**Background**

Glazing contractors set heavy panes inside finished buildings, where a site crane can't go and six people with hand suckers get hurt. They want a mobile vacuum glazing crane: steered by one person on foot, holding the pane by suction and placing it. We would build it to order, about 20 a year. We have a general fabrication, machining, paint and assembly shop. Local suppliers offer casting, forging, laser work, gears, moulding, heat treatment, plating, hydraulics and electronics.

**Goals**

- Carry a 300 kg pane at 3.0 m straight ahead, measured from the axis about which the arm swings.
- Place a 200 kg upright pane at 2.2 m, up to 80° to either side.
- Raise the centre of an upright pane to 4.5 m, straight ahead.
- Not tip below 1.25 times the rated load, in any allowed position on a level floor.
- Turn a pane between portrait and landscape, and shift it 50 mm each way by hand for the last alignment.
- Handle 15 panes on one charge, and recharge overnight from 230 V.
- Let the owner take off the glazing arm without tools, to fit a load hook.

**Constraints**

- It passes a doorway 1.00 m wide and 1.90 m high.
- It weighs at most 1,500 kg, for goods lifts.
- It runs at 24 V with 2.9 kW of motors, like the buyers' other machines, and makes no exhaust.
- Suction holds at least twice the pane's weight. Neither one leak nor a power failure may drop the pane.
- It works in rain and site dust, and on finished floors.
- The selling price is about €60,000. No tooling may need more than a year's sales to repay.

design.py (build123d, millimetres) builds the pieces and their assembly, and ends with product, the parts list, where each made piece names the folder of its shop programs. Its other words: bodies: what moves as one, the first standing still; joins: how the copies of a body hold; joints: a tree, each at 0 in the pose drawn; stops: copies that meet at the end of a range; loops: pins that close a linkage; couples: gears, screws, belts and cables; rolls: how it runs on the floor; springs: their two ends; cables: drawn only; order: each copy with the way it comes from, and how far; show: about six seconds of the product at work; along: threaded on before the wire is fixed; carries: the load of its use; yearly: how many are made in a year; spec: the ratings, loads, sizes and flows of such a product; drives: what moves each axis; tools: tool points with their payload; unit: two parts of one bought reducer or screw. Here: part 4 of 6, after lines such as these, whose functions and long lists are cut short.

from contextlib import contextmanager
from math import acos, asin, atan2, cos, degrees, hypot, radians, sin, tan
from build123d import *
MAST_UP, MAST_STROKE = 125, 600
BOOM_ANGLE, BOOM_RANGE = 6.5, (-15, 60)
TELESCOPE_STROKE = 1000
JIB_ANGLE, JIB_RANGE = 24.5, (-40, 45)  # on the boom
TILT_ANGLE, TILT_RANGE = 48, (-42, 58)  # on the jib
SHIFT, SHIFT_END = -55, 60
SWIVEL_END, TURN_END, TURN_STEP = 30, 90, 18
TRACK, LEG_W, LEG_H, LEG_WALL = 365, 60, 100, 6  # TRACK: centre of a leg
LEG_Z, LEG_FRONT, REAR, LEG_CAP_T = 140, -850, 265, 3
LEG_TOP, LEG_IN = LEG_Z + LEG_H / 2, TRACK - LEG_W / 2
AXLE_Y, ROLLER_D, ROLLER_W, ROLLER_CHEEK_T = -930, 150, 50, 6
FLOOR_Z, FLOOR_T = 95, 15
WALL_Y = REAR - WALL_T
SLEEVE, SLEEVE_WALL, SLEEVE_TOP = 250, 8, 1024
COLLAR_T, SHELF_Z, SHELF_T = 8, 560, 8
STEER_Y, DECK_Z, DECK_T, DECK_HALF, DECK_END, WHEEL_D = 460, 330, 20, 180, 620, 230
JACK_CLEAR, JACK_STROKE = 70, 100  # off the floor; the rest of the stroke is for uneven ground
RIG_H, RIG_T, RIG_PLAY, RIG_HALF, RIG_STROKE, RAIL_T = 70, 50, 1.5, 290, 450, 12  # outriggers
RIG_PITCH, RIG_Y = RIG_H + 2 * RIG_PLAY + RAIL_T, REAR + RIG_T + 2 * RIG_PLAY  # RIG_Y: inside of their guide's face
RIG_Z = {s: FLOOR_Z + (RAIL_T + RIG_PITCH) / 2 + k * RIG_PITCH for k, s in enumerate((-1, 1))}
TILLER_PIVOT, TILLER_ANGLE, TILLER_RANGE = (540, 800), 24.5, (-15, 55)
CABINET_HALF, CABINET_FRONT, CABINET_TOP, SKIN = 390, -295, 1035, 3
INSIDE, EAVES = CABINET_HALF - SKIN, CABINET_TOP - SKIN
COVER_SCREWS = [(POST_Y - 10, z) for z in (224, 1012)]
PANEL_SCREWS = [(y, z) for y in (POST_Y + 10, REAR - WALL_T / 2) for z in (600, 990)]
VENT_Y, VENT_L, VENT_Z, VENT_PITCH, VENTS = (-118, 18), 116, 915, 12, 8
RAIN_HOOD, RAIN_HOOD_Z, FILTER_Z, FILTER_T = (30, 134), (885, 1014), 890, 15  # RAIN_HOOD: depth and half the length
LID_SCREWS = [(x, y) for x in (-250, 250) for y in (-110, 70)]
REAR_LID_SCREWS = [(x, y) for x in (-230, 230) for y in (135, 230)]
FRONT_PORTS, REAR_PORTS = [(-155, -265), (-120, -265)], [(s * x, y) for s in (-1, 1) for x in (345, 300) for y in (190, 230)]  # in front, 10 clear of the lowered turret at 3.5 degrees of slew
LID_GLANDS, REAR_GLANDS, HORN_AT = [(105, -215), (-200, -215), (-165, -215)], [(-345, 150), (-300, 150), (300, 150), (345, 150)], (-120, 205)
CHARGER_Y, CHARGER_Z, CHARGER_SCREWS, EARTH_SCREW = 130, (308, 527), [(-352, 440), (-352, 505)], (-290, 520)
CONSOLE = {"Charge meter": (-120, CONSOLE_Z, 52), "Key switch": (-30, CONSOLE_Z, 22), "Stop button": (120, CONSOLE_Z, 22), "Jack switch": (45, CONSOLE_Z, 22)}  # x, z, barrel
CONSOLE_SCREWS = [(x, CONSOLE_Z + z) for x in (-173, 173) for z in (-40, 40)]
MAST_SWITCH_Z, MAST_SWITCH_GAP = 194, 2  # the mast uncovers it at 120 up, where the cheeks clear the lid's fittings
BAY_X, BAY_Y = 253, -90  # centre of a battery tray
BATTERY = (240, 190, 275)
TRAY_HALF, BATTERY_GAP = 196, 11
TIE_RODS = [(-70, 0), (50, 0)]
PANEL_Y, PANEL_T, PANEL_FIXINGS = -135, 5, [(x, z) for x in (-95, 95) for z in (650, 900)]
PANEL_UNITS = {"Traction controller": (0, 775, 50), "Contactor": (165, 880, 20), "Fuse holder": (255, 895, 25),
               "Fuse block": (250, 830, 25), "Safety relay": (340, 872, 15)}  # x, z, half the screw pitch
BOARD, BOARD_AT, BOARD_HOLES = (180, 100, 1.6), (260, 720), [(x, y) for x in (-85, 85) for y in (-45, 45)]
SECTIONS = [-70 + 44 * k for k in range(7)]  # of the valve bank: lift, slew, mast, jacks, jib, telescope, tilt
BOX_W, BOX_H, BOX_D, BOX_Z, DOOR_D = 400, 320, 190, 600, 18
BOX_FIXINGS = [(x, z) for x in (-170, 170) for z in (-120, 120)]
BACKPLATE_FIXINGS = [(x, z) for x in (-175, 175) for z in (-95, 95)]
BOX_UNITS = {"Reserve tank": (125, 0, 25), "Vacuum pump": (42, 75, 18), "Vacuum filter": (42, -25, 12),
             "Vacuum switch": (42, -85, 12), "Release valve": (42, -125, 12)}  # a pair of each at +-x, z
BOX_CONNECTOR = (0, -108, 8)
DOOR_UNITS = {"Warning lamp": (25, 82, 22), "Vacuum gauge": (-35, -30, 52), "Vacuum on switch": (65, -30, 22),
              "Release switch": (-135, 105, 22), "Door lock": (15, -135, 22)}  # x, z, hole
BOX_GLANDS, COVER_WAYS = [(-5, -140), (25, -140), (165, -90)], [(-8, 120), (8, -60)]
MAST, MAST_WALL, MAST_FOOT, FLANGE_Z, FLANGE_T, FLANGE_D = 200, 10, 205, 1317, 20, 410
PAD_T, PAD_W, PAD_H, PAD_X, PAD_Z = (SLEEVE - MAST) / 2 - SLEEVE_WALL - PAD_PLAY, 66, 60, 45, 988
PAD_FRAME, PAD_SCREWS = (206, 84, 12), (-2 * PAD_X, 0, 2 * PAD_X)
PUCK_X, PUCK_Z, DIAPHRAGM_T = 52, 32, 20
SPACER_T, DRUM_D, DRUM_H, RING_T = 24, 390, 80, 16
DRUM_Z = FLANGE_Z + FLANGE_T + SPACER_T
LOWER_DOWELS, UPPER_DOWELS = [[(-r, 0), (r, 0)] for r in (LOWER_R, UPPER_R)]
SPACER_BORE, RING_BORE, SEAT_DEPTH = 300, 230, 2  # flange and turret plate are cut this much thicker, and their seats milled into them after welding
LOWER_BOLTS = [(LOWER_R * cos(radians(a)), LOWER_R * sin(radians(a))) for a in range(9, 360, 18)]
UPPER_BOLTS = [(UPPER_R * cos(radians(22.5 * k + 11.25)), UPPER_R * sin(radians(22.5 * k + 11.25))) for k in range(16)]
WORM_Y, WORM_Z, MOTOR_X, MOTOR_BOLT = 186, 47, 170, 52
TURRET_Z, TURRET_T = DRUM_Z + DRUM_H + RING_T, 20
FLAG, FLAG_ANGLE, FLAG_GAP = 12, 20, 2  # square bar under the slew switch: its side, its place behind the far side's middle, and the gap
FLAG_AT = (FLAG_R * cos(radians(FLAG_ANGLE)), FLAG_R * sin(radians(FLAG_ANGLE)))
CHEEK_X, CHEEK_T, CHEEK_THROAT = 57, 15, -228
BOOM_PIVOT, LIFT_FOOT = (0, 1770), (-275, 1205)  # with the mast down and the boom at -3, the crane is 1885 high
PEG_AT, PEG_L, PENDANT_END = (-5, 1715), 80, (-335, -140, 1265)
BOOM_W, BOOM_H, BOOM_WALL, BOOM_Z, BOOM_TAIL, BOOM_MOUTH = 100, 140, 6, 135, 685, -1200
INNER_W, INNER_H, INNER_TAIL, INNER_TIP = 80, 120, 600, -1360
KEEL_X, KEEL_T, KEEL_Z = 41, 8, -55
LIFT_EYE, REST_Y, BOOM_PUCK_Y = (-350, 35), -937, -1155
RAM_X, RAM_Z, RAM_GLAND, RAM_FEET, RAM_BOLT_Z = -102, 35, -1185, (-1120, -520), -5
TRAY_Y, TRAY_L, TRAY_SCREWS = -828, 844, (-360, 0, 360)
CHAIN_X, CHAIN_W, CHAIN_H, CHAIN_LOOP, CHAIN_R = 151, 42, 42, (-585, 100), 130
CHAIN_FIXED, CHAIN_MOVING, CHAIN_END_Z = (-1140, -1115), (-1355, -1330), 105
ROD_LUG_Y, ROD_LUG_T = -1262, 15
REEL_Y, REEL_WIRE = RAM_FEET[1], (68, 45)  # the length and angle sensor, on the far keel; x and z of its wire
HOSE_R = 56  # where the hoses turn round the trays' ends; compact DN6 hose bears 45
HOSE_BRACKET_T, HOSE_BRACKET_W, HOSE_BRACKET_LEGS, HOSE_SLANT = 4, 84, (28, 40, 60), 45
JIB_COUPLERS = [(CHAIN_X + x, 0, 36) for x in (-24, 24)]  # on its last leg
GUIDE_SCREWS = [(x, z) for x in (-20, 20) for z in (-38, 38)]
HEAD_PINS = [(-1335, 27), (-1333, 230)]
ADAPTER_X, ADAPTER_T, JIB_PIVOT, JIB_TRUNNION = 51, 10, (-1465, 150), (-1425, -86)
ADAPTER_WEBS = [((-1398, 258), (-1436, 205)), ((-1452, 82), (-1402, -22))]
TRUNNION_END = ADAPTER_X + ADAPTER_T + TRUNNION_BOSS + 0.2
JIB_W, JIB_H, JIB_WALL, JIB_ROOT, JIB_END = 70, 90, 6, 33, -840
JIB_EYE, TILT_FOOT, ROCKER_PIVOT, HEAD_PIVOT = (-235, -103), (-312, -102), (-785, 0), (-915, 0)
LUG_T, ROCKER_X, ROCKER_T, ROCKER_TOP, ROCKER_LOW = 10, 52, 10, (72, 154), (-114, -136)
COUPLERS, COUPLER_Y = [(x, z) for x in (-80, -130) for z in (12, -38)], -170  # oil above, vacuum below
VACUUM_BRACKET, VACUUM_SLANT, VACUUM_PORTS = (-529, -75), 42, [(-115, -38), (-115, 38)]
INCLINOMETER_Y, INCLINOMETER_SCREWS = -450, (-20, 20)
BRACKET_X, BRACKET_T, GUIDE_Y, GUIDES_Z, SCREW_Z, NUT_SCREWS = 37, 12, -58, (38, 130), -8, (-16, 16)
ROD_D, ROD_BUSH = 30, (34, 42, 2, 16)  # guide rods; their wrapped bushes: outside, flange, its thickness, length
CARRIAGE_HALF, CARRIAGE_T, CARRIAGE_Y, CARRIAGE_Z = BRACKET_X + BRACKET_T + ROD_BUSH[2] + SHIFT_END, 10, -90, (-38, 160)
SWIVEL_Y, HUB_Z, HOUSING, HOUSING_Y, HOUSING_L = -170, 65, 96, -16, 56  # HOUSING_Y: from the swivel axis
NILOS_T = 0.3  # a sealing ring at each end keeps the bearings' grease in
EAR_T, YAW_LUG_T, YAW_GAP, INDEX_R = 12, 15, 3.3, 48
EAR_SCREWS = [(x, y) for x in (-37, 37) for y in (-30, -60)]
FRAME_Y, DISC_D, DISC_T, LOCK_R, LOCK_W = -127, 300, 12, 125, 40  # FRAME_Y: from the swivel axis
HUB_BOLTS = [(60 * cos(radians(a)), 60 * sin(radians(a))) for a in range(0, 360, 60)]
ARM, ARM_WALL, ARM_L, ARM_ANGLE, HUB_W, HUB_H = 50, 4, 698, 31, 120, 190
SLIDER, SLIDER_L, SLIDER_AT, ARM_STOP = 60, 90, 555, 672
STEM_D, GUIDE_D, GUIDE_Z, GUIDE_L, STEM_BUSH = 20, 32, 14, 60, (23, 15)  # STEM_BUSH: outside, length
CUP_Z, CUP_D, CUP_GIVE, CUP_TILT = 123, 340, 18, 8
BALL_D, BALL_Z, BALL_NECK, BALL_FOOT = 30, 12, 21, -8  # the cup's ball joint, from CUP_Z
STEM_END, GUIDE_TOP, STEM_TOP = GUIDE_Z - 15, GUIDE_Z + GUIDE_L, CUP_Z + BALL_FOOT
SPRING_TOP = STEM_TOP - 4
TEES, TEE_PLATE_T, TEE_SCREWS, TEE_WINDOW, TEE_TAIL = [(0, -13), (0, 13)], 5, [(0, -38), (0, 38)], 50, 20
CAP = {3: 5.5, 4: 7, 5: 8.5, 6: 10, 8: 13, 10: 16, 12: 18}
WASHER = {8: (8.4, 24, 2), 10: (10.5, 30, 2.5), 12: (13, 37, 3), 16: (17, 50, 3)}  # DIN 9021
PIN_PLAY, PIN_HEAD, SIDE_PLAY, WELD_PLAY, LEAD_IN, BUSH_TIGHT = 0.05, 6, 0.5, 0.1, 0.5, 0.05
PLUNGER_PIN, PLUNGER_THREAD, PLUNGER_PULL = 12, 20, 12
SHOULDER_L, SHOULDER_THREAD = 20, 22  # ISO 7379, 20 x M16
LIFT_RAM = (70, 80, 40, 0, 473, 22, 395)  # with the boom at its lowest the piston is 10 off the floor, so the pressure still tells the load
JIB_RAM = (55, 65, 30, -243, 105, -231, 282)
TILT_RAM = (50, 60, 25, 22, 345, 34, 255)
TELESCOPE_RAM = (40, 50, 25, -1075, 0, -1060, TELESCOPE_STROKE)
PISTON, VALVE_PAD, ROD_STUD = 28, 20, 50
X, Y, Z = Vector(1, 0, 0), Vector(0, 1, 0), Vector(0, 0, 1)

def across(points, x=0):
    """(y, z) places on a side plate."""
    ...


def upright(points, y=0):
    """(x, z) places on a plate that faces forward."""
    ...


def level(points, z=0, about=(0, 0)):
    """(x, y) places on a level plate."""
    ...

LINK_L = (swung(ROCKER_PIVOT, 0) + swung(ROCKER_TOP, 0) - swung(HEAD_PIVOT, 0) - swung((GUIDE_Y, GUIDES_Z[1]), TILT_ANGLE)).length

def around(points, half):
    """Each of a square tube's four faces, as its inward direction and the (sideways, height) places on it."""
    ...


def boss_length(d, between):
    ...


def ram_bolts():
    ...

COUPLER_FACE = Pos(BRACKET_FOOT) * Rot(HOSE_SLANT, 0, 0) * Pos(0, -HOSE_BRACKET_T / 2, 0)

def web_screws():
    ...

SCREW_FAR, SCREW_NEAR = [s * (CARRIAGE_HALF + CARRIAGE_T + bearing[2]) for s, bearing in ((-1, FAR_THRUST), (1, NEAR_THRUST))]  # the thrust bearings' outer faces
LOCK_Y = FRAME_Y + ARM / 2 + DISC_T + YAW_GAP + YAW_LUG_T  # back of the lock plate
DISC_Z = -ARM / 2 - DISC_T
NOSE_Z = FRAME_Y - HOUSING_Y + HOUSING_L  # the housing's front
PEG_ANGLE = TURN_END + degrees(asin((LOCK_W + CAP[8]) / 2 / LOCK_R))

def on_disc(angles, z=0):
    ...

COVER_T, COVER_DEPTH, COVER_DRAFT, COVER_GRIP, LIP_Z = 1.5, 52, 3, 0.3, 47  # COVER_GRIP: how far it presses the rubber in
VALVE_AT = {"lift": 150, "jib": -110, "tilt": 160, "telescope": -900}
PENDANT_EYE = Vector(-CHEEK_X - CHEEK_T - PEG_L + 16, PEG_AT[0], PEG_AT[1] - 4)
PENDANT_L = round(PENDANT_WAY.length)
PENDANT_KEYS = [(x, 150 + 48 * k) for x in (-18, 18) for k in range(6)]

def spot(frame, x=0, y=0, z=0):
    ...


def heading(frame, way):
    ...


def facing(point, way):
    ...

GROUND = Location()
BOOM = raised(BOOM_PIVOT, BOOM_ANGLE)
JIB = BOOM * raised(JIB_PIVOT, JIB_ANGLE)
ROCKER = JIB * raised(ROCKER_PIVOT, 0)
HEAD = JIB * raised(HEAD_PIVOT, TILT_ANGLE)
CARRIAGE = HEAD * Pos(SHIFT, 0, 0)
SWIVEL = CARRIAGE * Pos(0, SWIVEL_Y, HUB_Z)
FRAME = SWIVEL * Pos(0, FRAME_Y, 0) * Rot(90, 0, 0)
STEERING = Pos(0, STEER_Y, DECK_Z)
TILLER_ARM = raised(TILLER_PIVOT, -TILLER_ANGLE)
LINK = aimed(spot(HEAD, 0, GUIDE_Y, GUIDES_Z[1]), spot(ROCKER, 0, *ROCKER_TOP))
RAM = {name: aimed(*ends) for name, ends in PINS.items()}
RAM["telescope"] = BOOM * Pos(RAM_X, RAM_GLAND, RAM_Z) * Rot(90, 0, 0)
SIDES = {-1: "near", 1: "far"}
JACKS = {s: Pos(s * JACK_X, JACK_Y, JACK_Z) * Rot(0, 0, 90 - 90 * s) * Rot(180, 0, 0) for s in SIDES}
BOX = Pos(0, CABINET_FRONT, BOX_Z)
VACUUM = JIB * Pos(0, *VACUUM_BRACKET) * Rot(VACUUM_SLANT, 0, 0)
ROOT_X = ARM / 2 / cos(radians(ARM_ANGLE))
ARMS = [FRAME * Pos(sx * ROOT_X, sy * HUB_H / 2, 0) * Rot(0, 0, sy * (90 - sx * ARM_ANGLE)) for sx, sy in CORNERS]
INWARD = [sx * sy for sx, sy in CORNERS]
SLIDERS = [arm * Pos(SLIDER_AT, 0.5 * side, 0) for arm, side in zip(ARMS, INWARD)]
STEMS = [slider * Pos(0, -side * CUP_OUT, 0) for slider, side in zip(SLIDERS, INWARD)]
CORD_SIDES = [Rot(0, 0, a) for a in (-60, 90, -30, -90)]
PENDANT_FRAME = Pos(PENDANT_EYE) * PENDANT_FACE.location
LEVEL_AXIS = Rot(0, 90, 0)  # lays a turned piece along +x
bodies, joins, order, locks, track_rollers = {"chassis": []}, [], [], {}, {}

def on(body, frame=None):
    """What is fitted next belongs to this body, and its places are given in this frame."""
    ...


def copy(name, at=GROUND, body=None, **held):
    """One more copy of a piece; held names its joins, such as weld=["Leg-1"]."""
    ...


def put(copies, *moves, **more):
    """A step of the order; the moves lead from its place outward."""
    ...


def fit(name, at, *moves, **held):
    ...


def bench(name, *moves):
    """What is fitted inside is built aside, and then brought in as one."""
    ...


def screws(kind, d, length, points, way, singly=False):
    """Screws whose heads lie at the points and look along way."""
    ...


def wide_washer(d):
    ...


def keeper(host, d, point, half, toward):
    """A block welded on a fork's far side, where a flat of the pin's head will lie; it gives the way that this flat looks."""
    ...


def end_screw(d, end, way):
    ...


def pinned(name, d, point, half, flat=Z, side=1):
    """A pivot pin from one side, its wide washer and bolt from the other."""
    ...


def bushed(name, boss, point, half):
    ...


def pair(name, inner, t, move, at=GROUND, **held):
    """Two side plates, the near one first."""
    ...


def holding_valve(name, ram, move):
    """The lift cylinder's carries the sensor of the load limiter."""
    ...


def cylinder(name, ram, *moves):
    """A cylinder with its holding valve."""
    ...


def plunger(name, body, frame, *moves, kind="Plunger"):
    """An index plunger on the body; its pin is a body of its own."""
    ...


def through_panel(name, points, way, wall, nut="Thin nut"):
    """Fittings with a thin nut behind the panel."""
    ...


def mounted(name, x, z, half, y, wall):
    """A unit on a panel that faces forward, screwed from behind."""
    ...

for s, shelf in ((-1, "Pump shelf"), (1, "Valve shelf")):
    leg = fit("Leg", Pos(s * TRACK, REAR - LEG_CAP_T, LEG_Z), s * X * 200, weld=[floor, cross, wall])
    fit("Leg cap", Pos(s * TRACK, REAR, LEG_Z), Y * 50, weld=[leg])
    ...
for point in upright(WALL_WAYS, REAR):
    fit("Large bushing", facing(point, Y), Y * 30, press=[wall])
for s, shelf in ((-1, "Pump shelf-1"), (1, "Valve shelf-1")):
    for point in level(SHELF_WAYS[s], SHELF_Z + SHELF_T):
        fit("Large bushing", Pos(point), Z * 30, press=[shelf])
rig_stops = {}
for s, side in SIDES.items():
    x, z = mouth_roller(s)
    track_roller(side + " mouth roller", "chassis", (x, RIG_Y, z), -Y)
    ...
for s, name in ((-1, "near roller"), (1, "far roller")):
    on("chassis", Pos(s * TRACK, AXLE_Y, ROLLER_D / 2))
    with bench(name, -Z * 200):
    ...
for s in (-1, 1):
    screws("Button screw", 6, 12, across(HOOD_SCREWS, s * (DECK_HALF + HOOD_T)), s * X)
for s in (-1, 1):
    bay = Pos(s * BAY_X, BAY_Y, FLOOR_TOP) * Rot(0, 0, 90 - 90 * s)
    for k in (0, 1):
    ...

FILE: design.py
with bench("mast", Z * 1200):
    on("mast")
    mast = fit("Mast", Pos(0, 0, MAST_FOOT), Z * 100)
    fit("Diaphragm", Pos(0, 0, MAST_FOOT + PUCK_Z - DIAPHRAGM_T / 2), -Z * 100, weld=[mast])
    flange = fit("Mast flange", Pos(0, 0, FLANGE_Z), Z * 100, weld=[mast])
    fit("Slew flag", Pos(*FLAG_AT, FLANGE_Z) * Rot(0, 0, FLAG_ANGLE), Z * 50, weld=[flange])
    for way, points in around([(u, MAST_FOOT + PUCK_Z) for u in (-PUCK_X, PUCK_X)], MAST / 2):
        put([copy("Mast puck", facing(p, -way), press=[mast]) for p in points], -way * 40)
fit("Locknut M20", Pos(0, 0, FLANGE_Z + FLANGE_T + SEAT_DEPTH), Z * 60, body="mast")
for k, (way, points) in enumerate(around([(u, PAD_Z) for u in PAD_SCREWS], SLEEVE / 2), 1):
    place = Plane(points[1] + way * SLEEVE_WALL, x_dir=Z.cross(way), z_dir=way).location
    with bench(f"mast pads {k}", Z * 100, -way * 400):
        fit("Pad frame", place, Z * 50)
        put([copy("Mast pad", place * Pos(x, 0, 0)) for x in (-PAD_X, PAD_X)], way * 30)
    screws("Cap screw", 10, 20, points, -way)
fit("Mast switch", facing((0, -SLEEVE / 2, MAST_SWITCH_Z), -Y), -Y * 50, Z * 50, -Y * 400)

put([copy("Panel spacer", facing(p, -Y)) for p in upright(PANEL_FIXINGS, -SLEEVE / 2)], -Y * 300)
with bench("switch panel", -Y * 400):
    fit("Switch panel", Pos(0, PANEL_Y, 0), -Y * 50)
    for name, unit in PANEL_UNITS.items():
        mounted(name, *unit, PANEL_Y, PANEL_T)
    BOARD_FRAME = Pos(BOARD_AT[0], PANEL_Y - PANEL_T - 8, BOARD_AT[1]) * Rot(90, 0, 0)
    put([copy("Board spacer", BOARD_FRAME * Pos(x, y, -8)) for x, y in BOARD_HOLES], -Y * 30)
    fit("Valve board", BOARD_FRAME, -Y * 150)
    screws("Cap screw", 3, 16, [spot(BOARD_FRAME, x, y, BOARD[2]) for x, y in BOARD_HOLES], -Y)
screws("Cap screw", 8, 25, upright(PANEL_FIXINGS, PANEL_Y - PANEL_T), -Y)
with bench("console", Y * 100):
    fit("Console", Pos(0, REAR + SKIN, 0), Y * 50)
    for name, (x, z, d) in CONSOLE.items():
        through_panel(name, [(x, REAR + SKIN, z)], Y, SKIN, f"Ring nut {d}")
screws("Button screw", 6, 12, upright(CONSOLE_SCREWS, REAR + SKIN), Y)
screws("Cap screw", 6, 12, upright([EARTH_SCREW], WALL_Y), -Y)  # the chassis' own earth, on bare metal
for s in (-1, 1):
    bay = Pos(s * BAY_X, BAY_Y, LEG_TOP) * Rot(0, 0, 90 - 90 * s)
    with bench(("near" if s < 0 else "far") + " batteries", Z * 20, -Y * 1100):
        tray = fit("Battery tray", bay, Z * 50)
        for a in (0, 180):
            fit("Tray end", bay * Rot(0, 0, a) * Pos(0, -TRAY_HALF, 0), Z * 80, weld=[tray])
        put([copy("Battery", bay * Rot(0, 0, a) * Pos(0, (BATTERY_GAP + BATTERY[1]) / 2, SKIN)) for a in (0, 180)], Z * 300)
        fit("Battery bar", bay * Pos(0, 0, SKIN + BATTERY[2]), Z * 60)
    top = SKIN + BATTERY[2] + 12
    put([copy("Tie rod", bay * Pos(x, y, top + 18)) for x, y in TIE_RODS], -Z * 440)
    put([copy("Locknut M10", bay * Pos(x, y, top)) for x, y in TIE_RODS], Z * 35, -Y * 400)
    put([copy("Locknut M10", facing(spot(bay, x, y, FLOOR_Z - LEG_TOP), -Z)) for x, y in TIE_RODS], -Z * 40)

# ---------------------------------------------------------------- covers and vacuum box
with bench("front cover", -Y * 420, Z * 20, -Y * 800):  # it slides out from under the lid, once two hoses and a plug are parted behind the box's door
    cover = fit("Cover", GROUND, Z * 50)
    for s in (-1, 1):
        vents = Pos(s * CABINET_HALF, sum(VENT_Y) / 2, 0) * Rot(0, 0, 90 - 90 * s)
        rain_hood = fit("Rain hood", vents * Pos(0, 0, RAIN_HOOD_Z[0]), s * X * 50, weld=[cover])
        fit("Filter mat", vents * Pos(0, 0, FILTER_Z), -Z * 40, glue=[rain_hood])
    on("chassis", BOX)
    with bench("vacuum box", -Y * 300):
        box = fit("Vacuum box", GROUND, Z * 50)
        through_panel("Gland", level(BOX_GLANDS, -BOX_H / 2), -Z, 1.5)
        with bench("backplate", -Y * 250):
            fit("Backplate", Pos(0, -14, 0), Z * 50)
            for name, (x, z, half) in BOX_UNITS.items():
                for s in (-1, 1):
                    mounted(name, s * x, z, half, -14, SKIN)
            mounted("Box connector", *BOX_CONNECTOR, -14, SKIN)
        screws("Cap screw", 6, 12, upright(BACKPLATE_FIXINGS, -14 - SKIN), -Y)
        with bench("door", -Y * 100):
            on("box door")
            fit("Box door", GROUND, -Y * 100)
            for name, (x, z, d) in DOOR_UNITS.items():
                through_panel(name, [(x, -BOX_D, z)], -Y, 2, f"Ring nut {d}")
    screws("Bolt", 8, 12, upright(BOX_FIXINGS, SKIN), Y)
    for point in upright(COVER_WAYS, SKIN):
        fit("Box bushing", facing(point, Y), Y * 40, press=[cover])
for s, name in ((-1, "Charger panel"), (1, "Side panel")):
    screws("Button screw", 6, 10, across(COVER_SCREWS, s * CABINET_HALF), s * X)
    for panel in (name, "Upper panel"):
        fit(panel, Pos(s * (CABINET_HALF - SKIN / 2) - SKIN / 2, 0, 0), s * X * 100)
    screws("Button screw", 6, 10, across(PANEL_SCREWS, s * CABINET_HALF), s * X)
with bench("lid", Z * 30, -Y * 600):
    lid = fit("Lid", Pos(0, 0, EAVES), Z * 50)
    through_panel("Bulkhead fitting", level(FRONT_PORTS, CABINET_TOP), Z, SKIN)
    through_panel("Gland", level(LID_GLANDS, CABINET_TOP), Z, SKIN)
with bench("rear lid", Z * 30, Y * 200, Z * 900):
    fit("Rear lid", Pos(0, 0, EAVES), Z * 50)
    through_panel("Bulkhead fitting", level(REAR_PORTS, CABINET_TOP), Z, SKIN)
    through_panel("Gland", level(REAR_GLANDS, CABINET_TOP), Z, SKIN)
    through_panel("Horn", level([HORN_AT], CABINET_TOP), Z, SKIN)
screws("Button screw", 6, 10, level(LID_SCREWS + REAR_LID_SCREWS, CABINET_TOP), Z)

# ---------------------------------------------------------------- slewing drive and turret
on("mast", Pos(0, 0, DRUM_Z))
put([copy("Long dowel", Pos(p), press=["Mast flange-1"]) for p in level(LOWER_DOWELS, FLANGE_Z - DRUM_Z)], Z * 40)
fit("Ring spacer", Pos(0, 0, -SPACER_T), Z * 100)
WORM = Pos(0, WORM_Y, WORM_Z)
put([copy("Slew housing"), copy("Slew ring", body="turret"), copy("Slew worm", WORM * Pos(-35, 0, 0) * LEVEL_AXIS, "worm")], Z * 150)
screws("Bolt", 12, 60, level(LOWER_BOLTS, FLANGE_Z - DRUM_Z), -Z, singly=True)
motor = WORM * Pos(MOTOR_X, 0, 0) * LEVEL_AXIS
put([copy("Slew motor", motor), copy("Slew motor shaft", motor, "worm")], X * 150)
screws("Cap screw", 10, 30, [(MOTOR_X + 14, WORM_Y + s * MOTOR_BOLT, WORM_Z) for s in (-1, 1)], X)
on("turret", GROUND)
put([copy("Short dowel", Pos(p), press=["Slew ring-1"]) for p in level(UPPER_DOWELS, TURRET_Z - 12)], Z * 40)
with bench("turret", Z * 400):
    turret = fit("Turret plate", Pos(0, 0, TURRET_Z), Z * 50)
    cheeks = pair("Cheek", CHEEK_X, CHEEK_T, Z * 400, weld=[turret])
    fit("Cheek web", Pos(0, -40, TURRET_Z + TURRET_T), Z * 400, weld=[turret, *cheeks])
    boom_flat = keeper(cheeks[1], 40, BOOM_PIVOT, CHEEK_X + CHEEK_T, (0, -1))
    foot_flat = keeper(cheeks[1], 30, LIFT_FOOT, CHEEK_X + CHEEK_T, (0, 1))
screws("Bolt", 12, 35, level(UPPER_BOLTS, TURRET_Z + TURRET_T), Z)
SLEW_SWITCH = Pos(*FLAG_AT, TURRET_Z + TURRET_T)
fit("Slew switch", SLEW_SWITCH, Z * 50)
peg = fit("Pendant peg", facing((-CHEEK_X - CHEEK_T, *PEG_AT), -X), -X * 40)
cylinder("lift", LIFT_RAM, -Y * 400)
pinned("Foot pin", 30, LIFT_FOOT, CHEEK_X + CHEEK_T, foot_flat)

# ---------------------------------------------------------------- boom and telescope
on("boom", BOOM)
with bench("boom", Z * 300):
    boom = fit("Boom", Pos(0, 0, BOOM_Z), Z * 50)
    keels = pair("Keel", KEEL_X, KEEL_T, None, weld=[boom])
    lift_flat = keeper(keels[1], 30, LIFT_EYE, KEEL_X + KEEL_T, (1, 0))
    fit("Mouth plate", Pos(0, 0, BOOM_Z - BOOM_H / 2 - 12), -Z * 150, weld=[boom, *keels])
    keel_floor = fit("Keel floor", Pos(0, 0, KEEL_Z), -Z * 60, weld=keels)
    half = boss_length(40, CHEEK_X) / 2
    boss = fit("Boom boss", Pos(-half, 0, 0) * LEVEL_AXIS, X * 150, weld=keels)
    post = fit("Rest post", facing((0, REST_Y, KEEL_Z), -Z), -Z * 50, weld=[keel_floor])
    fit("Rest plug", facing((0, REST_Y, KEEL_Z - 100), -Z), -Z * 50, weld=[post])
    bushed("Bush 40", boss, (0, 0), half)
    fit("Rest buffer", facing((0, REST_Y, KEEL_Z - 110), -Z), -Z * 50)
    for way, reach in ((X, BOOM_W), (-X, BOOM_W), (Z, BOOM_H), (-Z, BOOM_H)):
        fit("Boom puck", facing(Vector(0, BOOM_PUCK_Y, BOOM_Z) - way * (reach / 2 - BOOM_WALL), way), way * 20, -Y * 150, press=[boom])
on("turret")
pinned("Boom pin", 40, (0, 0), CHEEK_X + CHEEK_T, boom_flat)
on("boom")
pinned("Lift pin", 30, LIFT_EYE, KEEL_X + KEEL_T, lift_flat)
on("boom", RAM["telescope"])
put([copy("Telescope barrel"), copy("Telescope rod", Pos(0, 0, TELESCOPE_RAM[5]), "inner boom")], -X * 300)
holding_valve("telescope", TELESCOPE_RAM, -X * 200)
on("boom", BOOM)
screws("Cap screw", 8, 20, across(ram_bolts(), -KEEL_X - KEEL_T - 10), -X)
fit("Boom sensor", Pos(KEEL_X + KEEL_T, REEL_Y, 0), X * 100)
screws("Cap screw", 8, 16, across(ram_bolts()[2:], KEEL_X + KEEL_T + 8), X)
on("inner boom")
with bench("inner boom", -Y * 1900):
    inner = fit("Inner boom", Pos(0, 0, BOOM_Z), Z * 50)
    fit("Inner end", Pos(0, INNER_TAIL + 12, BOOM_Z), Y * 50, weld=[inner])
    heads = pair("Head plate", INNER_W / 2, 10, None, weld=[inner])
    fit("Head tie", Pos(0, ROD_LUG_Y, 0), -Z * 100, weld=heads)
    for s, head, turn in ((-1, heads[0], Pos(0, ROD_LUG_Y - ROD_LUG_T, 0) * Rot(0, 0, 180)), (1, heads[1], Pos(0, ROD_LUG_Y, 0))):
        lug = fit("Rod lug", turn, s * X * 100, weld=[head])
        shelf = fit("Chain shelf", Pos(s * CHAIN_X, 0, CHAIN_END_Z - 6), Z * 200, weld=[lug])
    fit("Hose bracket", GROUND, -Y * 50, weld=[shelf])
    screws("Cap screw", 6, 12, upright([REEL_WIRE], ROD_LUG_Y), Y)  # holds the eye of the sensor's wire
fit("Locknut M20", facing((RAM_X, ROD_LUG_Y - ROD_LUG_T, RAM_Z), -Y), -Y * 150)
fit("Rear guide", Pos(0, INNER_TAIL + 37, BOOM_Z) * Rot(90, 0, 0), Y * 150)
heads = [Vector(x, INNER_TAIL + 37, BOOM_Z + z) for x, z in GUIDE_SCREWS]
put([copy("Guide sleeve", facing(p, -Y)) for p in heads], Y * 100)
put([copy(wide_washer(10), facing(p, Y)) for p in heads], Y * 100)
screws("Cap screw", 10, 40, [p + Y * WASHER[10][2] for p in heads], Y)
on("boom")
fit("Boom plug", Pos(0, BOOM_TAIL, BOOM_Z) * Rot(-90, 0, 0), Y * 50, press=[boom])
for s in (-1, 1):
    on("boom")
    fit("Chain tray", Pos(0, TRAY_Y, 0) * Rot(0, 0, 90 - 90 * s), -Z * 30, s * X * 200)
    screws("Button screw", 6, 10, [(s * (KEEL_X + KEEL_T + SKIN), TRAY_Y + y, KEEL_Z + 10) for y in TRAY_SCREWS], s * X)
    put([copy("Energy chain", Pos(s * CHAIN_X, 0, 0)), copy("Energy chain run", Pos(s * CHAIN_X, 0, 0), "inner boom")], Z * 26, s * X * 200)
    screws("Button screw", 6, 10, [(s * CHAIN_X, y, CHAIN_LOOP[1] - CHAIN_R - SKIN) for y in CHAIN_FIXED], -Z)
    on("inner boom")
    screws("Button screw", 6, 12, [(s * CHAIN_X, y, CHAIN_END_Z - 6) for y in CHAIN_MOVING], -Z)

# ---------------------------------------------------------------- adapter, jib and tilt linkage
with bench("adapter", -Y * 300):
    near = fit("Adapter plate", Pos(-ADAPTER_X - ADAPTER_T, 0, 0), -X * 50)
    webs = [fit(name, Plane((0, *a), x_dir=-X, z_dir=Vector(0, b[0] - a[0], b[1] - a[1]).cross(X)).location, X * 100, weld=[near])
            for name, (a, b) in zip(("Upper web", "Lower web"), ADAPTER_WEBS)]
    fit("Trunnion boss", facing((-ADAPTER_X - ADAPTER_T, *JIB_TRUNNION), -X), -X * 40, weld=[near])
    fit("Adapter bush", facing((-ADAPTER_X, *JIB_TRUNNION), -X), -X * 50, press=[near])
    cylinder("jib", JIB_RAM, X * 150)
    with bench("far adapter plate", X * 80):
        far = fit("Far adapter plate", Pos(ADAPTER_X, 0, 0), X * 50)
        fit("Trunnion boss", facing((ADAPTER_X + ADAPTER_T, *JIB_TRUNNION), X), X * 40, weld=[far])
        jib_flat = keeper(far, 30, JIB_PIVOT, ADAPTER_X + ADAPTER_T, (1, 0))
        fit("Adapter bush", facing((ADAPTER_X, *JIB_TRUNNION), X), X * 50, press=[far])
    screws("Cap screw", 8, 25, across(web_screws(), ADAPTER_X + ADAPTER_T), X)
    on("jib barrel")
    for s in (-1, 1):
        end_screw(30, Vector(s * TRUNNION_END, *JIB_TRUNNION), s * X)
for point, turn in zip(HEAD_PINS, (200, 0)):
    place = Pos(ADAPTER_X + ADAPTER_T, *point) * Rot(turn + 180, 0, 0) * Rot(0, -90, 0)
    pin = fit("Tool pin", place, X * 200)
    fit("Lynch pin", place * Pos(0, 0, 2 * (ADAPTER_X + ADAPTER_T) + 3.5), heading(place, -X) * 60, clamp=[pin])

on("jib", JIB)
with bench("jib", -Y * 300):
    jib = fit("Jib", GROUND, Z * 50)
    fit("Jib cap", Pos(0, JIB_END, 0), -Y * 50, weld=[jib])
    noses = pair("Jib nose", 16, 12, -Y * 100, weld=["Jib cap-1"])
    lugs = pair("Jib lug", JIB_W / 2, LUG_T, None, weld=[jib])
    eye_flat, tilt_flat = [keeper(lugs[1], 25, point, JIB_W / 2 + LUG_T, (0, 1)) for point in (JIB_EYE, TILT_FOOT)]
    fit("Coupler bracket", Pos(0, COUPLER_Y, 0), -X * 100, weld=[jib])
    fit("Vacuum bracket", JIB.inverse() * VACUUM, -X * 100, weld=[jib])
    pivots = [("Jib boss", 30, (0, 0), ADAPTER_X, [jib]), ("Rocker boss", 25, ROCKER_PIVOT, ROCKER_X, [jib]), ("Nose boss", 30, HEAD_PIVOT, BRACKET_X, noses)]
    bosses = [fit(name, Pos(-boss_length(d, between) / 2, *point) * LEVEL_AXIS, X * 150, weld=host) for name, d, point, between, host in pivots]
    for boss, (name, d, point, between, host) in zip(bosses, pivots):
        bushed(f"Bush {d}", boss, point, boss_length(d, between) / 2)
    # Of each pair of oil couplings, one has its socket on the bracket and one its nipple, so that the hoses can't be swapped.
    put([copy(name, facing(p, Y)) for name, p in zip(("Oil coupling", "Vacuum coupling") * 2, upright(COUPLERS, COUPLER_Y))], Y * 60)
    fit("Inclinometer", Pos(JIB_W / 2, INCLINOMETER_Y, 0), X * 50)
    screws("Cap screw", 5, 12, [(JIB_W / 2 + 6, INCLINOMETER_Y + y, 0) for y in INCLINOMETER_SCREWS], X)
on("inner boom")
pinned("Jib pin", 30, (0, 0), ADAPTER_X + ADAPTER_T, jib_flat)
on("inner boom", BOOM * COUPLER_FACE)
through_panel("Oil coupling", JIB_COUPLERS, -Y, HOSE_BRACKET_T)
on("jib", JIB)
pinned("Lug pin", 25, JIB_EYE, JIB_W / 2 + LUG_T, eye_flat)
cylinder("tilt", TILT_RAM, -Y * 200)
pinned("Lug pin", 25, TILT_FOOT, JIB_W / 2 + LUG_T, tilt_flat)
on("jib", VACUUM)
for x, z in VACUUM_PORTS:
    port = facing((x, 104, z), -Y)
    put([copy("Vacuum socket", port), copy("Vacuum plug", port)], -X * 60)
    fit("Elbow", Pos(x, -8, z) * Rot(90, 0, 0), -Y * 50)

# ---------------------------------------------------------------- head
on("head", HEAD)
with bench("head", -Y * 250):
    web = fit("Bracket web", Pos(0, -78, 0), Z * 50)
    sides = pair("Bracket plate", BRACKET_X, BRACKET_T, None, weld=[web])
    for s, side in zip((-1, 1), sides):
        boss = fit("Head boss", facing((s * (BRACKET_X + BRACKET_T), 0, 0), s * X), s * X * 40, weld=[side])
    head_flat = keeper(boss, 30, (0, 0), BRACKET_X + BRACKET_T + 12, (1, 0))
    with bench("tilt link", Y * 150):
        on("tilt link", LINK)
        link_web = fit("Link web", Pos(-10, 0, 0), X * 50)
        low, high = BRACKET_X - SIDE_PLAY - 2, boss_length(25, ROCKER_X) / 2
        lower = fit("Link boss", Pos(-low, 0, 0) * LEVEL_AXIS, -Z * 60, weld=[link_web])
        upper = fit("Rocker boss", Pos(-high, 0, LINK_L) * LEVEL_AXIS, Z * 60, weld=[link_web])
        bushed("Link bush", lower, (0, 0), low)
        bushed("Bush 25", upper, (0, LINK_L), high)
    half = BRACKET_X + BRACKET_T
    journal = fit("Journal", Pos(-half, GUIDE_Y, GUIDES_Z[1]) * LEVEL_AXIS, X * 150, glue=sides)
    bushed("Rod bush", journal, (GUIDE_Y, GUIDES_Z[1]), half)
    for s, side in zip((-1, 1), sides):
        fit("Rod bush", facing((s * half, GUIDE_Y, GUIDES_Z[0]), s * X), s * X * 40, press=[side])
    fit("Shift nut", Pos(-BRACKET_X, GUIDE_Y, SCREW_Z) * LEVEL_AXIS, -Z * 100)
    screws("Flat screw", 6, 25, [(-half, GUIDE_Y, SCREW_Z + z) for z in NUT_SCREWS], -X)
pinned("Jib pin", 30, (0, 0), BRACKET_X + BRACKET_T + 12, head_flat)
on("rocker", ROCKER)
fit("Rocker", Pos(-ROCKER_X - ROCKER_T, 0, 0), -X * 150)
with bench("far rocker", X * 150):
    rocker = fit("Rocker", Pos(ROCKER_X, 0, 0), X * 50)
    flats = {point: keeper(rocker, 25, point, ROCKER_X + ROCKER_T, toward) for point, toward in (((0, 0), ROCKER_TOP), (ROCKER_TOP, ROCKER_LOW), (ROCKER_LOW, ROCKER_TOP))}
for point, flat in flats.items():
    pinned("Rocker pin", 25, point, ROCKER_X + ROCKER_T, flat)
on("carriage", CARRIAGE)
EAR_Z = HOUSING / 2 + EAR_T
with bench("carriage", -Y * 200):
    carriage = fit("Carriage plate", Pos(0, CARRIAGE_Y, 0), Z * 50)
    fit("Carriage near side", Pos(-CARRIAGE_HALF - CARRIAGE_T, 0, 0), Y * 50, weld=[carriage])
    fit("Carriage far side", Pos(CARRIAGE_HALF, 0, 0), Y * 50, weld=[carriage])
    on("carriage", SWIVEL)
    lugs = [fit("Swivel lug", Pos(0, 0, s * (EAR_Z + YAW_GAP + YAW_LUG_T / 2) - YAW_LUG_T / 2), -Y * 80, weld=[carriage]) for s in (-1, 1)]
    for s, lug in zip((-1, 1), lugs):
        fit("Bush 20", facing((0, 0, s * (EAR_Z + YAW_GAP)), -s * Z), -s * Z * 30, -Y * 80, press=[lug])
for z in GUIDES_Z:
    pinned("Guide rod", ROD_D, (GUIDE_Y, z), CARRIAGE_HALF + CARRIAGE_T)
on("handwheel", CARRIAGE * Pos(0, GUIDE_Y, SCREW_Z) * Rot(0, -90, 0))
half = CARRIAGE_HALF + CARRIAGE_T
put([copy("Near housing race", Pos(0, 0, half), "carriage"), copy("Near shaft race", Pos(0, 0, half))], Z * 40)
lead_screw = fit("Lead screw", GROUND, Z * 330)
put([copy("Far housing race", facing((0, 0, -half), -Z), "carriage"), copy("Far shaft race", facing((0, 0, -half), -Z))], -Z * 40)
fit("Washer M10", facing((0, 0, SCREW_FAR), -Z), -Z * 40)
fit("Locknut M10", facing((0, 0, SCREW_FAR - 2), -Z), -Z * 40)
handwheel = fit("Handwheel", Pos(0, 0, SCREW_NEAR + 6), Z * 60)
fit("Spring pin", Pos(-13, 0, SCREW_NEAR + 16) * LEVEL_AXIS, -X * 80, press=[handwheel, lead_screw])

# ---------------------------------------------------------------- swivel and vacuum frame
on("swivel", SWIVEL)
with bench("swivel", -Y * 200):
    with bench("lower ear", Z * 50):
        ear = fit("Swivel ear", Pos(0, 0, -EAR_Z), Z * 50)
        webs = pair("Lock web", 7, 10, -Z * 50, Pos(0, 0, -EAR_Z), weld=[ear])
        fit("Lock plate", Pos(0, LOCK_Y, 0), -Y * 50, weld=webs)
    housing = fit("Bearing housing", Pos(0, HOUSING_Y, 0) * Rot(90, 0, 0), Z * 100)
    fit("Swivel ear", Pos(0, 0, HOUSING / 2), Z * 50)
    for s in (-1, 1):
        screws("Cap screw", 8, 25, level(EAR_SCREWS, s * EAR_Z), s * Z)
    on("frame", FRAME)
    front, rear = facing((0, 0, NOSE_Z), -Z), Pos(0, 0, NOSE_Z - HOUSING_L)
    put([copy("Bearing cup", front, "swivel", press=[housing]), copy("Bearing cone", front)], Z * 60)
    put([copy("Bearing cup", rear, "swivel", press=[housing]), copy("Bearing cone", rear)], -Z * 120)
    fit("Nilos ring", front, Z * 30)
    with bench("frame", Z * 150):
        round_plate = fit("Disc", Pos(0, 0, DISC_Z), Z * 50)
        hub = fit("Hub", GROUND, Z * 80, weld=[round_plate])
        arms = [fit("Arm", FRAME.inverse() * arm * Rot(90 - 90 * side, 0, 0) * Plane((0, 0, 0), x_dir=-Y, z_dir=X).location, Z * 80, weld=[hub, round_plate])
                for arm, side in zip(ARMS, INWARD)]
        fit("Spindle", GROUND, -Z * 60)
        screws("Flat screw", 10, 20, level(HUB_BOLTS, DISC_Z - 10), -Z)
        screws("Cap screw", 8, 10, on_disc([-PEG_ANGLE, PEG_ANGLE], DISC_Z), -Z)
        with bench("tees", Z * 60):
            fit("Tee plate", Pos(0, 0, ARM / 2), Z * 50)
            put([copy("Tee", Pos(p)) for p in level(TEES, ARM / 2 + TEE_PLATE_T)], Z * 40)
        screws("Button screw", 6, 10, level(TEE_SCREWS, ARM / 2 + TEE_PLATE_T), Z)
    fit("Nilos ring", rear, -Z * 30, X * 120)
    fit("Slotted nut", rear * Pos(0, 0, -10 - NILOS_T), -Z * 30, X * 120)
on("swivel", SWIVEL)
for s in (-1, 1):
    fit("Jam nut", facing((0, 0, s * HOUSING / 2), -s * Z), X * 150)
    fit("Shim", facing((0, 0, s * (EAR_Z + YAW_GAP + YAW_LUG_T)), s * Z), s * Z * 60, body="carriage")
    fit("Shoulder screw", facing((0, 0, s * (EAR_Z + SHOULDER_L)), s * Z), s * Z * 70)
plunger("swivel lock", "carriage", SWIVEL * Pos(0, INDEX_R, -EAR_Z - YAW_GAP - YAW_LUG_T) * Rot(180, 0, 0), Z * 90, kind="Swivel plunger")
plunger("frame lock", "swivel", FRAME * Pos(0, -LOCK_R, DISC_Z - YAW_GAP - YAW_LUG_T) * Rot(180, 0, 0), Z * 30, X * 200)

arm_stops, stem_washers = [], []
for k, (arm, slider, side) in enumerate(zip(ARMS, SLIDERS, INWARD), 1):
    on(f"slider {k}", slider)
    with bench(f"cup {k}", X * 450):
        sleeve_tube = fit("Slider", Rot(90 - 90 * side, 0, 0), Z * 50)
        fit("Weld nut", facing((0, side * SLIDER / 2, 0), side * Y), side * Y * 30, weld=[sleeve_tube])
        shelf = fit("Slider plate", Pos(0, 0, SLIDER / 2) * Rot(0, 0, 90 - 90 * side), Z * 30, weld=[sleeve_tube])
        on(f"slider {k}", STEMS[k - 1])
        bridge = fit("Bridge", GROUND, Z * 60, weld=[shelf])
        guide = fit("Stem guide", Pos(0, 0, GUIDE_Z), Z * 80, weld=[bridge, shelf])
        for z, way in ((GUIDE_Z, Z), (GUIDE_TOP, -Z)):
            fit("Stem bush", facing((0, 0, z), way), -way * 40, press=[guide])
        fit("Cup spring", Pos(0, 0, GUIDE_TOP), Z * 50)
        on(f"stem {k}")
        fit("Stem", GROUND, Z * 150)
        stem_washers.append(fit(wide_washer(10), facing((0, 0, GUIDE_Z), -Z), -Z * 60))
        fit("Locknut M10", facing((0, 0, GUIDE_Z - WASHER[10][2]), -Z), -Z * 60)
        on(f"cup {k}")
        seal = copy("Cup seal", Pos(0, 0, CUP_Z))
        put([copy("Cup plate", Pos(0, 0, CUP_Z)), seal, copy("Cup ball", Pos(0, 0, CUP_Z), f"stem {k}")], Z * 50)
        fit("Cup cover", Pos(0, 0, CUP_Z + LIP_Z) * CORD_SIDES[k - 1], Z * 80, press=[seal])
    fit("Star knob", facing((0, side * (ARM / 2 - 0.5 + 25), 0), side * Y), side * Y * 50)
    on("frame", arm)
    arm_stops += screws("Cap screw", 6, 60, [(ARM_STOP, side * ARM / 2, 0)], side * Y)
    fit("Locknut M6", Plane((ARM_STOP, -side * ARM / 2, 0), x_dir=Z, z_dir=-side * Y).location, -side * Y * 30)
    fit("Arm plug", Pos(ARM_L, 0, 0) * LEVEL_AXIS, X * 40, press=[arms[k - 1]])

# ---------------------------------------------------------------- pendants
on("turret", GROUND)

put([copy("Pendant", Pos(PENDANT_EYE), linked=[peg]), copy("Pendant stop", PENDANT_FRAME * Pos(0, PENDANT_L - 55, 28)),
     *[copy("Pendant button", PENDANT_FRAME * Pos(x, y, 28)) for x, y in PENDANT_KEYS]], Z * 4, -X * 200)
on("chassis")
REMOTE = Pos(-335, -50, CABINET_TOP)
fit("Remote", REMOTE, Z * 30, -X * 200, rests=[lid])


# ================================================================ motion
def joint(name, kind, parent, child, at, axis, span=None, **more):
    return {"name": name, "type": kind, "on": parent, "moves": child, "at": list(at), "axis": list(axis), **({"range": list(span)} if span else {}), **more}


def about_pose(span, pose):
    return [end - pose for end in span]


joints = [
    joint("near roller", "hinge", "chassis", "near roller", (-TRACK, AXLE_Y, ROLLER_D / 2), X),
    joint("far roller", "hinge", "chassis", "far roller", (TRACK, AXLE_Y, ROLLER_D / 2), X),
    joint("steer", "hinge", "chassis", "steering", spot(STEERING), Z, (-90, 90), holds_by="hand"),
    joint("travel", "hinge", "steering", "drive wheel", (0, STEER_Y, WHEEL_D / 2), X),
    joint("tiller", "hinge", "steering", "tiller", spot(TILLER_ARM), X, TILLER_RANGE, holds_by=["Tiller foot-1", "Tiller arm-1"]),
    *[j for s, side in SIDES.items() for j in (
        joint(side + " outrigger", "slide", "chassis", side + " outrigger", (s * RIG_HALF, RIG_Y - RIG_PLAY - RIG_T / 2, RIG_Z[s]), s * X, (0, RIG_STROKE),
              after={side + " outrigger lock": PLUNGER_PULL}, holds_by=[locks[side + " outrigger lock"]["pin"], side.capitalize() + " outrigger-1"]),
        joint(side + " jack", "slide", side + " outrigger", side + " jack", spot(JACKS[s]), -Z, (0, JACK_STROKE)))],
    *[joint(name, "hinge", body, name, at, Y) for name, (body, at) in track_rollers.items()],
    joint("box door", "hinge", "chassis", "box door", spot(BOX, 0, DOOR_D - BOX_D, BOX_H / 2), -X, (0, 120), holds_by="hand"),
    joint("mast", "slide", "chassis", "mast", (0, 0, SLEEVE_TOP), Z, about_pose((0, MAST_STROKE), MAST_UP)),
    joint("slew", "hinge", "mast", "turret", (0, 0, DRUM_Z + DRUM_H / 2), Z, (-90, 90)),
    joint("worm", "hinge", "mast", "worm", (0, WORM_Y, DRUM_Z + WORM_Z), X),
    joint("boom", "hinge", "turret", "boom", spot(BOOM), -X, about_pose(BOOM_RANGE, BOOM_ANGLE)),
    joint("telescope", "slide", "boom", "inner boom", spot(BOOM, 0, BOOM_MOUTH, BOOM_Z), heading(BOOM, -Y), (0, TELESCOPE_STROKE)),
    joint("jib", "hinge", "inner boom", "jib", spot(JIB), -X, about_pose(JIB_RANGE, JIB_ANGLE)),
    joint("tilt", "hinge", "jib", "head", spot(HEAD), -X, about_pose(TILT_RANGE, TILT_ANGLE)),
    joint("rocker", "hinge", "jib", "rocker", spot(ROCKER), -X),
    joint("tilt link", "hinge", "head", "tilt link", spot(LINK), -X),
    *[j for name, parent in (("lift", "turret"), ("jib", "inner boom"), ("tilt", "jib")) for j in (
        joint(name + " barrel", "hinge", parent, name + " barrel", spot(RAM[name]), -X),
        joint(name + " rod", "slide", name + " barrel", name + " rod", spot(RAM[name]), heading(RAM[name], Z)))],
    joint("side shift", "slide", "head", "carriage", spot(HEAD, 0, GUIDE_Y, GUIDES_Z[0]), X),
    joint("handwheel", "hinge", "carriage", "handwheel", spot(CARRIAGE, 0, GUIDE_Y, SCREW_Z), X, [180 * end for end in about_pose((-SHIFT_END, SHIFT_END), SHIFT)]),
    joint("swivel", "hinge", "carriage", "swivel", spot(SWIVEL), heading(SWIVEL, Z), (-SWIVEL_END, SWIVEL_END), after={"swivel lock": PLUNGER_PULL},
          holds_by=[locks["swivel lock"]["pin"], "Swivel ear-1"]),
    joint("frame turn", "hinge", "swivel", "frame", spot(FRAME, 0, 0, NOSE_Z), heading(FRAME, Z), (-TURN_END, TURN_END), after={"frame lock": PLUNGER_PULL},
          holds_by=[locks["frame lock"]["pin"], "Disc-1"]),
    *[joint(name, "slide", lock["on"], name, spot(lock["frame"]), heading(lock["frame"], Z), (0, PLUNGER_PULL), holds_by=[lock["case"], lock["pin"]])
      for name, lock in locks.items()],
]
ARM_ROOT = ROOT_X * sin(radians(ARM_ANGLE)) + HUB_H / 2 * cos(radians(ARM_ANGLE))  # along the arm, from the disc's middle
SLIDE_ENDS = (DISC_D / 2 - ARM_ROOT + SLIDER_L / 2 - SLIDER_AT, ARM_STOP - (CAP[6] + SLIDER_L) / 2 - SLIDER_AT)
stops = [{"joint": name, "at": at, "between": between} for name, span, between in (
    ("steer", (-90, 90), ["Drive gearbox-1", "Steering ring-1"]), ("tiller", TILLER_RANGE, ["Tiller arm-1", "Tiller foot-1"]),
    ("near jack", (0, JACK_STROKE), ["Jack rod-1", "Jack barrel-1"]), ("far jack", (0, JACK_STROKE), ["Jack rod-2", "Jack barrel-2"]),
    ("mast", about_pose((0, MAST_STROKE), MAST_UP), ["Mast rod-1", "Mast barrel-1"]),
    ("telescope", (0, TELESCOPE_STROKE), ["Telescope rod-1", "Telescope barrel-1"]),
    ("swivel", (-SWIVEL_END, SWIVEL_END), ["Swivel ear-1", "Carriage plate-1"]),
    *[(side + " outrigger", (0, RIG_STROKE), [rig_stops[s], "Outrigger face-1"]) for s, side in SIDES.items()],
    *[(name, (0, PLUNGER_PULL), [lock["pin"], lock["case"]]) for name, lock in locks.items()]) for at in span]
springs = []
for k, (slider, stem) in enumerate(zip(SLIDERS, STEMS), 1):
    joints.append(joint(f"slider {k}", "slide", "frame", f"slider {k}", spot(slider), heading(slider, X), SLIDE_ENDS, holds_by=[f"Star knob-{k}", f"Arm-{k}"]))
    joints.append(joint(f"stem {k}", "slide", f"slider {k}", f"stem {k}", spot(stem, 0, 0, GUIDE_Z + GUIDE_L / 2), heading(stem, -Z), (0, CUP_GIVE)))
    joints.append(joint(f"cup {k}", "ball", f"stem {k}", f"cup {k}", spot(stem, 0, 0, CUP_Z + BALL_Z), heading(stem, Z), (-CUP_TILT, CUP_TILT), holds_by=[f"Cup ball-{k}", f"Cup plate-{k}"]))
    stops += [{"joint": f"slider {k}", "at": at, "between": [f"Slider-{k}", other]} for at, other in zip(SLIDE_ENDS, ("Disc-1", arm_stops[k - 1]))]
    stops += [{"joint": f"stem {k}", "at": at, "between": [other, f"Stem guide-{k}"]} for at, other in ((0, stem_washers[k - 1]), (CUP_GIVE, f"Stem-{k}"))]
    springs.append({"copy": f"Cup spring-{k}", "from": [f"slider {k}", list(spot(stem, 0, 0, GUIDE_TOP))], "to": [f"stem {k}", list(spot(stem, 0, 0, SPRING_TOP))]})


# ================================================================ cables and hoses
def fast(body, frame, *points):
    """Places along a line, each fast to the body."""
    return [(body, spot(frame, *point)) for point in points]


def fixed(*points):
    return fast("chassis", GROUND, *points)


def line(d, finish, stations):
    """A cable or hose that runs smoothly through its stations."""
    points = [point for body, point in stations]
    legs = [(b - a) / (b - a).length ** 2 for a, b in zip(points, points[1:])]
    ways = [(a + b).normalized() for a, b in zip(legs[:1] + legs, legs + legs[-1:])]
    cables.append({"d": d, "finish": finish, "through": [[body, [round(c, 1) for c in point], [round(c, 3) for c in way]] for (body, point), way in zip(stations, ways)]})


def beside(stations, x=0, z=0):
    return [(body, point + Vector(x, 0, z)) for body, point in stations]


def through_lid(x, y):
    """A hose's last stations to a fitting, under the lid and above it."""
    return fixed((x, y, CABINET_TOP - 60), (x, y, CABINET_TOP - 22)), fixed((x, y, CABINET_TOP + 40), (x, y, CABINET_TOP + 75))


def in_chain(s):
    (y, z), r, x, end = CHAIN_LOOP, CHAIN_R - CHAIN_H / 2, s * CHAIN_X, CHAIN_END_Z + CHAIN_H / 2
    bend = [(x, y + r * sin(radians(a)), z - r * cos(radians(a))) for a in range(0, 181, 45)]
    return (fast("boom", BOOM, (x, CHAIN_FIXED[0] - 20, z - r), (x, y - 60, z - r), *bend)
            + fast("inner boom", BOOM, (x, y - 40, z + r - 3), (x, -930, 183), (x, -975, 178), (x, -1280, end + 3), (x, CHAIN_MOVING[0] - 20, end)))


def round_tray(x, lift=0):
    """From under the tray, in a half circle round its front end, to the chain's mouth; lift: above the chain's middle line."""
    y, z, r = TRAY_Y - TRAY_L / 2, CHAIN_LOOP[1] - CHAIN_R + CHAIN_H / 2 - HOSE_R, HOSE_R + lift
    return fast("boom", BOOM, (x, y + 45, z - r + 10), *[(x, y - r * sin(radians(a)), z - r * cos(radians(a))) for a in range(0, 181, 45)])


def valve_port(name, s, way=-Y):
    """Into a banjo on a cylinder's holding valve, from the side that way points to."""
    banjo = Vector(0, -RAMS[name][1] / 2 - VALVE_PAD - 42, VALVE_AT[name] + s * 39)
    return fast("boom" if name == "telescope" else name + " barrel", RAM[name], banjo + way * 36, banjo + way * 7)


def work_port(section, k):
    return fixed((243 + 34 * k, SECTIONS[section], SHELF_Z + SHELF_T + 123), (243 + 34 * k, SECTIONS[section], SHELF_Z + SHELF_T + 170))


def in_box(*points):
    return fast("chassis", BOX, *points)


# Supply: four 6 V batteries in series give 24 V, 180 Ah.
#   Power rail, 24 V: battery, 160 A fuse, main contactor; 35 mm2 to the pump's start solenoid (115 A) and 25 mm2 to the traction controller (90 A).
#   Control rail, 24 V: 15 A fuse, safety relay. Key switch, stop button and pendant stop lie in series on its stop input, the pendant's by two cores of the grey cable.
#     Opening the loop drops the relay's safety contacts, which feed the main contactor's coil and the valve board (J1).
#   Vacuum rails, 24 V, ahead of the contactor, so that a stop doesn't drop the pane: a 5 A fuse for each circuit's pump (2 A) and valve, and a 2 A fuse for the warning lamp.
#   Charger, 20 A: 30 A fuse, ahead of the contactor; its case and the chassis are earthed through its mains inlet. Thin cables have a core for each lead.
# Drive motor (30 A, 90 A peak) and its spring brake (1 A): traction controller, two power leads and the tiller's cable.
# Accelerator, belly switch and the tiller's brake switch: inputs of the traction controller, by the tiller's cable. The brake falls in when the accelerator is let go,
#   and in the tiller's top 20 and bottom 5 degrees.
# Safety relay, 25 of 28 switch inputs: stop loop (2), pendant buttons (12), jack switch (2), proximity switches of the mast and both outriggers (3), the slewing
#   drive's cam switch (end limits), the slew switch (straight ahead, by a cable of its own), the two cup-side vacuum contacts and the two release valves' contacts.
#   6 of 8 analogue inputs: pressure in the lift cylinder and both jacks, boom angle, telescope length, jib angle.
#   17 of 20 outputs: one for each of the 14 valve coils (to J2 of the valve board), the pump's start solenoid, the horn, and slow travel.
# Valve coils, 14 of 0.8 A: one channel each of the valve board, chopped as the pendant's speed knob sets; its three cores go on from the relay's terminals to J3.
# The relay passes a button to its coil, and runs the pump, only if that move is allowed. Its program isn't given
#   The arm's moment is the lift pressure times the cylinder's lever at the measured boom angle; the reach follows from length and both angles.
#   The slew switch chooses the load chart: the one for straight ahead while it is on, the slewed one while it is off.
#   At 95 % of the chart it sounds the horn; at 100 % it bars slewing, telescope out and each other move that adds moment, and leaves telescope in free, and mast down as far as the slew switch allows.
#   It stops the boom at -15 degrees, short of the cylinder's floor, and bars telescope out below that.
#   The boom slews only while the outriggers are fully out, the jacks bear, the load is within the slewed chart, the mast is 120 up and the boom is at 45 degrees or lower.
#   Unless the slew switch says straight ahead, in overload too: mast down stops at 120 up, by the mast switch, which keeps the cheeks off the lid's fittings;
#     boom up stops just short of 45 degrees, which keeps the boom's tail off the slew motor and its worm housing; and the jacks don't rise.
#   A slew pauses as the slew switch comes on. A broken lead reads as slewed at that switch, as mast low at the mast switch, and as drawn in at an outrigger's.
#   Nothing is raised while the valves stand at grip and a circuit's cups have under 60 kPa.
#   With a pane or with the mast up, travel is held to 1.5 km/h, and barred if less than 250 kg would rest on the drive wheel.
# Oil, 22 MPa, compact DN6 hose: pump, valve bank, two hoses to each holding valve, jack and the slew motor. Jib and tilt hoses part at quick couplings.
# Vacuum, DN8, 70 kPa, two circuits of two cups: pump, tank, release valve, filter, cups. Each twin switch runs its pump by the tank's vacuum, and watches the cups
#   behind the filter, as one needle of the gauge does: under 60 kPa it lights the lamp, and with the valve at grip sounds its buzzer. The lamp doesn't hang on the
#   selector, and sounds from its own battery if its supply fails. One button of the remote sets both valves to grip; the other, pressed together with the guarded
#   button on the box, sets them to release, which vents the cups and shuts the tanks. The valves stay as they were last set, with power or without.
cables = []
RAMS = {"lift": LIFT_RAM, "jib": JIB_RAM, "tilt": TILT_RAM, "telescope": TELESCOPE_RAM}
LIVE, SIGNAL, SLEEVING, PIPE = "red rubber", "grey rubber", "#161819 plastic", "chrome"

# ---------------------------------------------------------------- power
POLE_Z, POLE_OUT, POLE_IN = LEG_TOP + SKIN + BATTERY[2] + 20, BAY_X + 90, BAY_X - 90
POLE_FRONT, POLE_REAR = [BAY_Y + s * ((BATTERY_GAP + BATTERY[1]) / 2 + 40) for s in (-1, 1)]
PLUS, MINUS, MOTOR_MINUS = (POLE_IN, POLE_REAR, POLE_Z), (-POLE_IN, POLE_REAR, POLE_Z), (-191, 150, 698)
FUSE_IN, FUSE_OUT, CONTACTOR_IN, CONTACTOR_OUT = (285, -182, 895), (225, -182, 895), (179, -213, 895), (151, -213, 895)
RELAY_TOP, RELAY_FOOT, CONTROLLER_PLUG = (335, -190, 932), (335, -190, 812), (0, -200, 710)
CONTROLLER_MINUS, NEGATIVE_BUS = (14, -200, 840), (222, -162, 815)
CONTROL_FUSE, VACUUM_FUSE, CHARGER_FUSE = [(x, -162, 814) for x in (270, 250, 236)]
TO_DRIVE = fixed((-60, -240, 925), (-155, -150, 945), (-160, 60, 900), (-140, 150, 830), (-85, 190, 720), (-60, 235, 660), (-60, 290, 660), (-130, 340, 560))
for s in (-1, 1):
    line(12, LIVE, fixed((s * POLE_OUT, POLE_FRONT, POLE_Z), (s * POLE_OUT, BAY_Y, POLE_Z + 35), (s * POLE_OUT, POLE_REAR, POLE_Z)))
line(12, LIVE, fixed((-POLE_IN, POLE_FRONT, POLE_Z), (0, POLE_FRONT, POLE_Z + 35), (POLE_IN, POLE_FRONT, POLE_Z)))
line(12, LIVE, fixed(PLUS, (150, -60, 515), (175, -185, 520), (185, -235, 575), (230, -255, 760), (285, -225, 860), FUSE_IN))
line(12, LIVE, fixed(FUSE_OUT, CONTACTOR_IN))
line(12, LIVE, fixed(CONTACTOR_OUT, (60, -245, 950), (-110, -205, 975), (-220, -70, 950), (-255, 60, 880), (-255, 90, 813)))
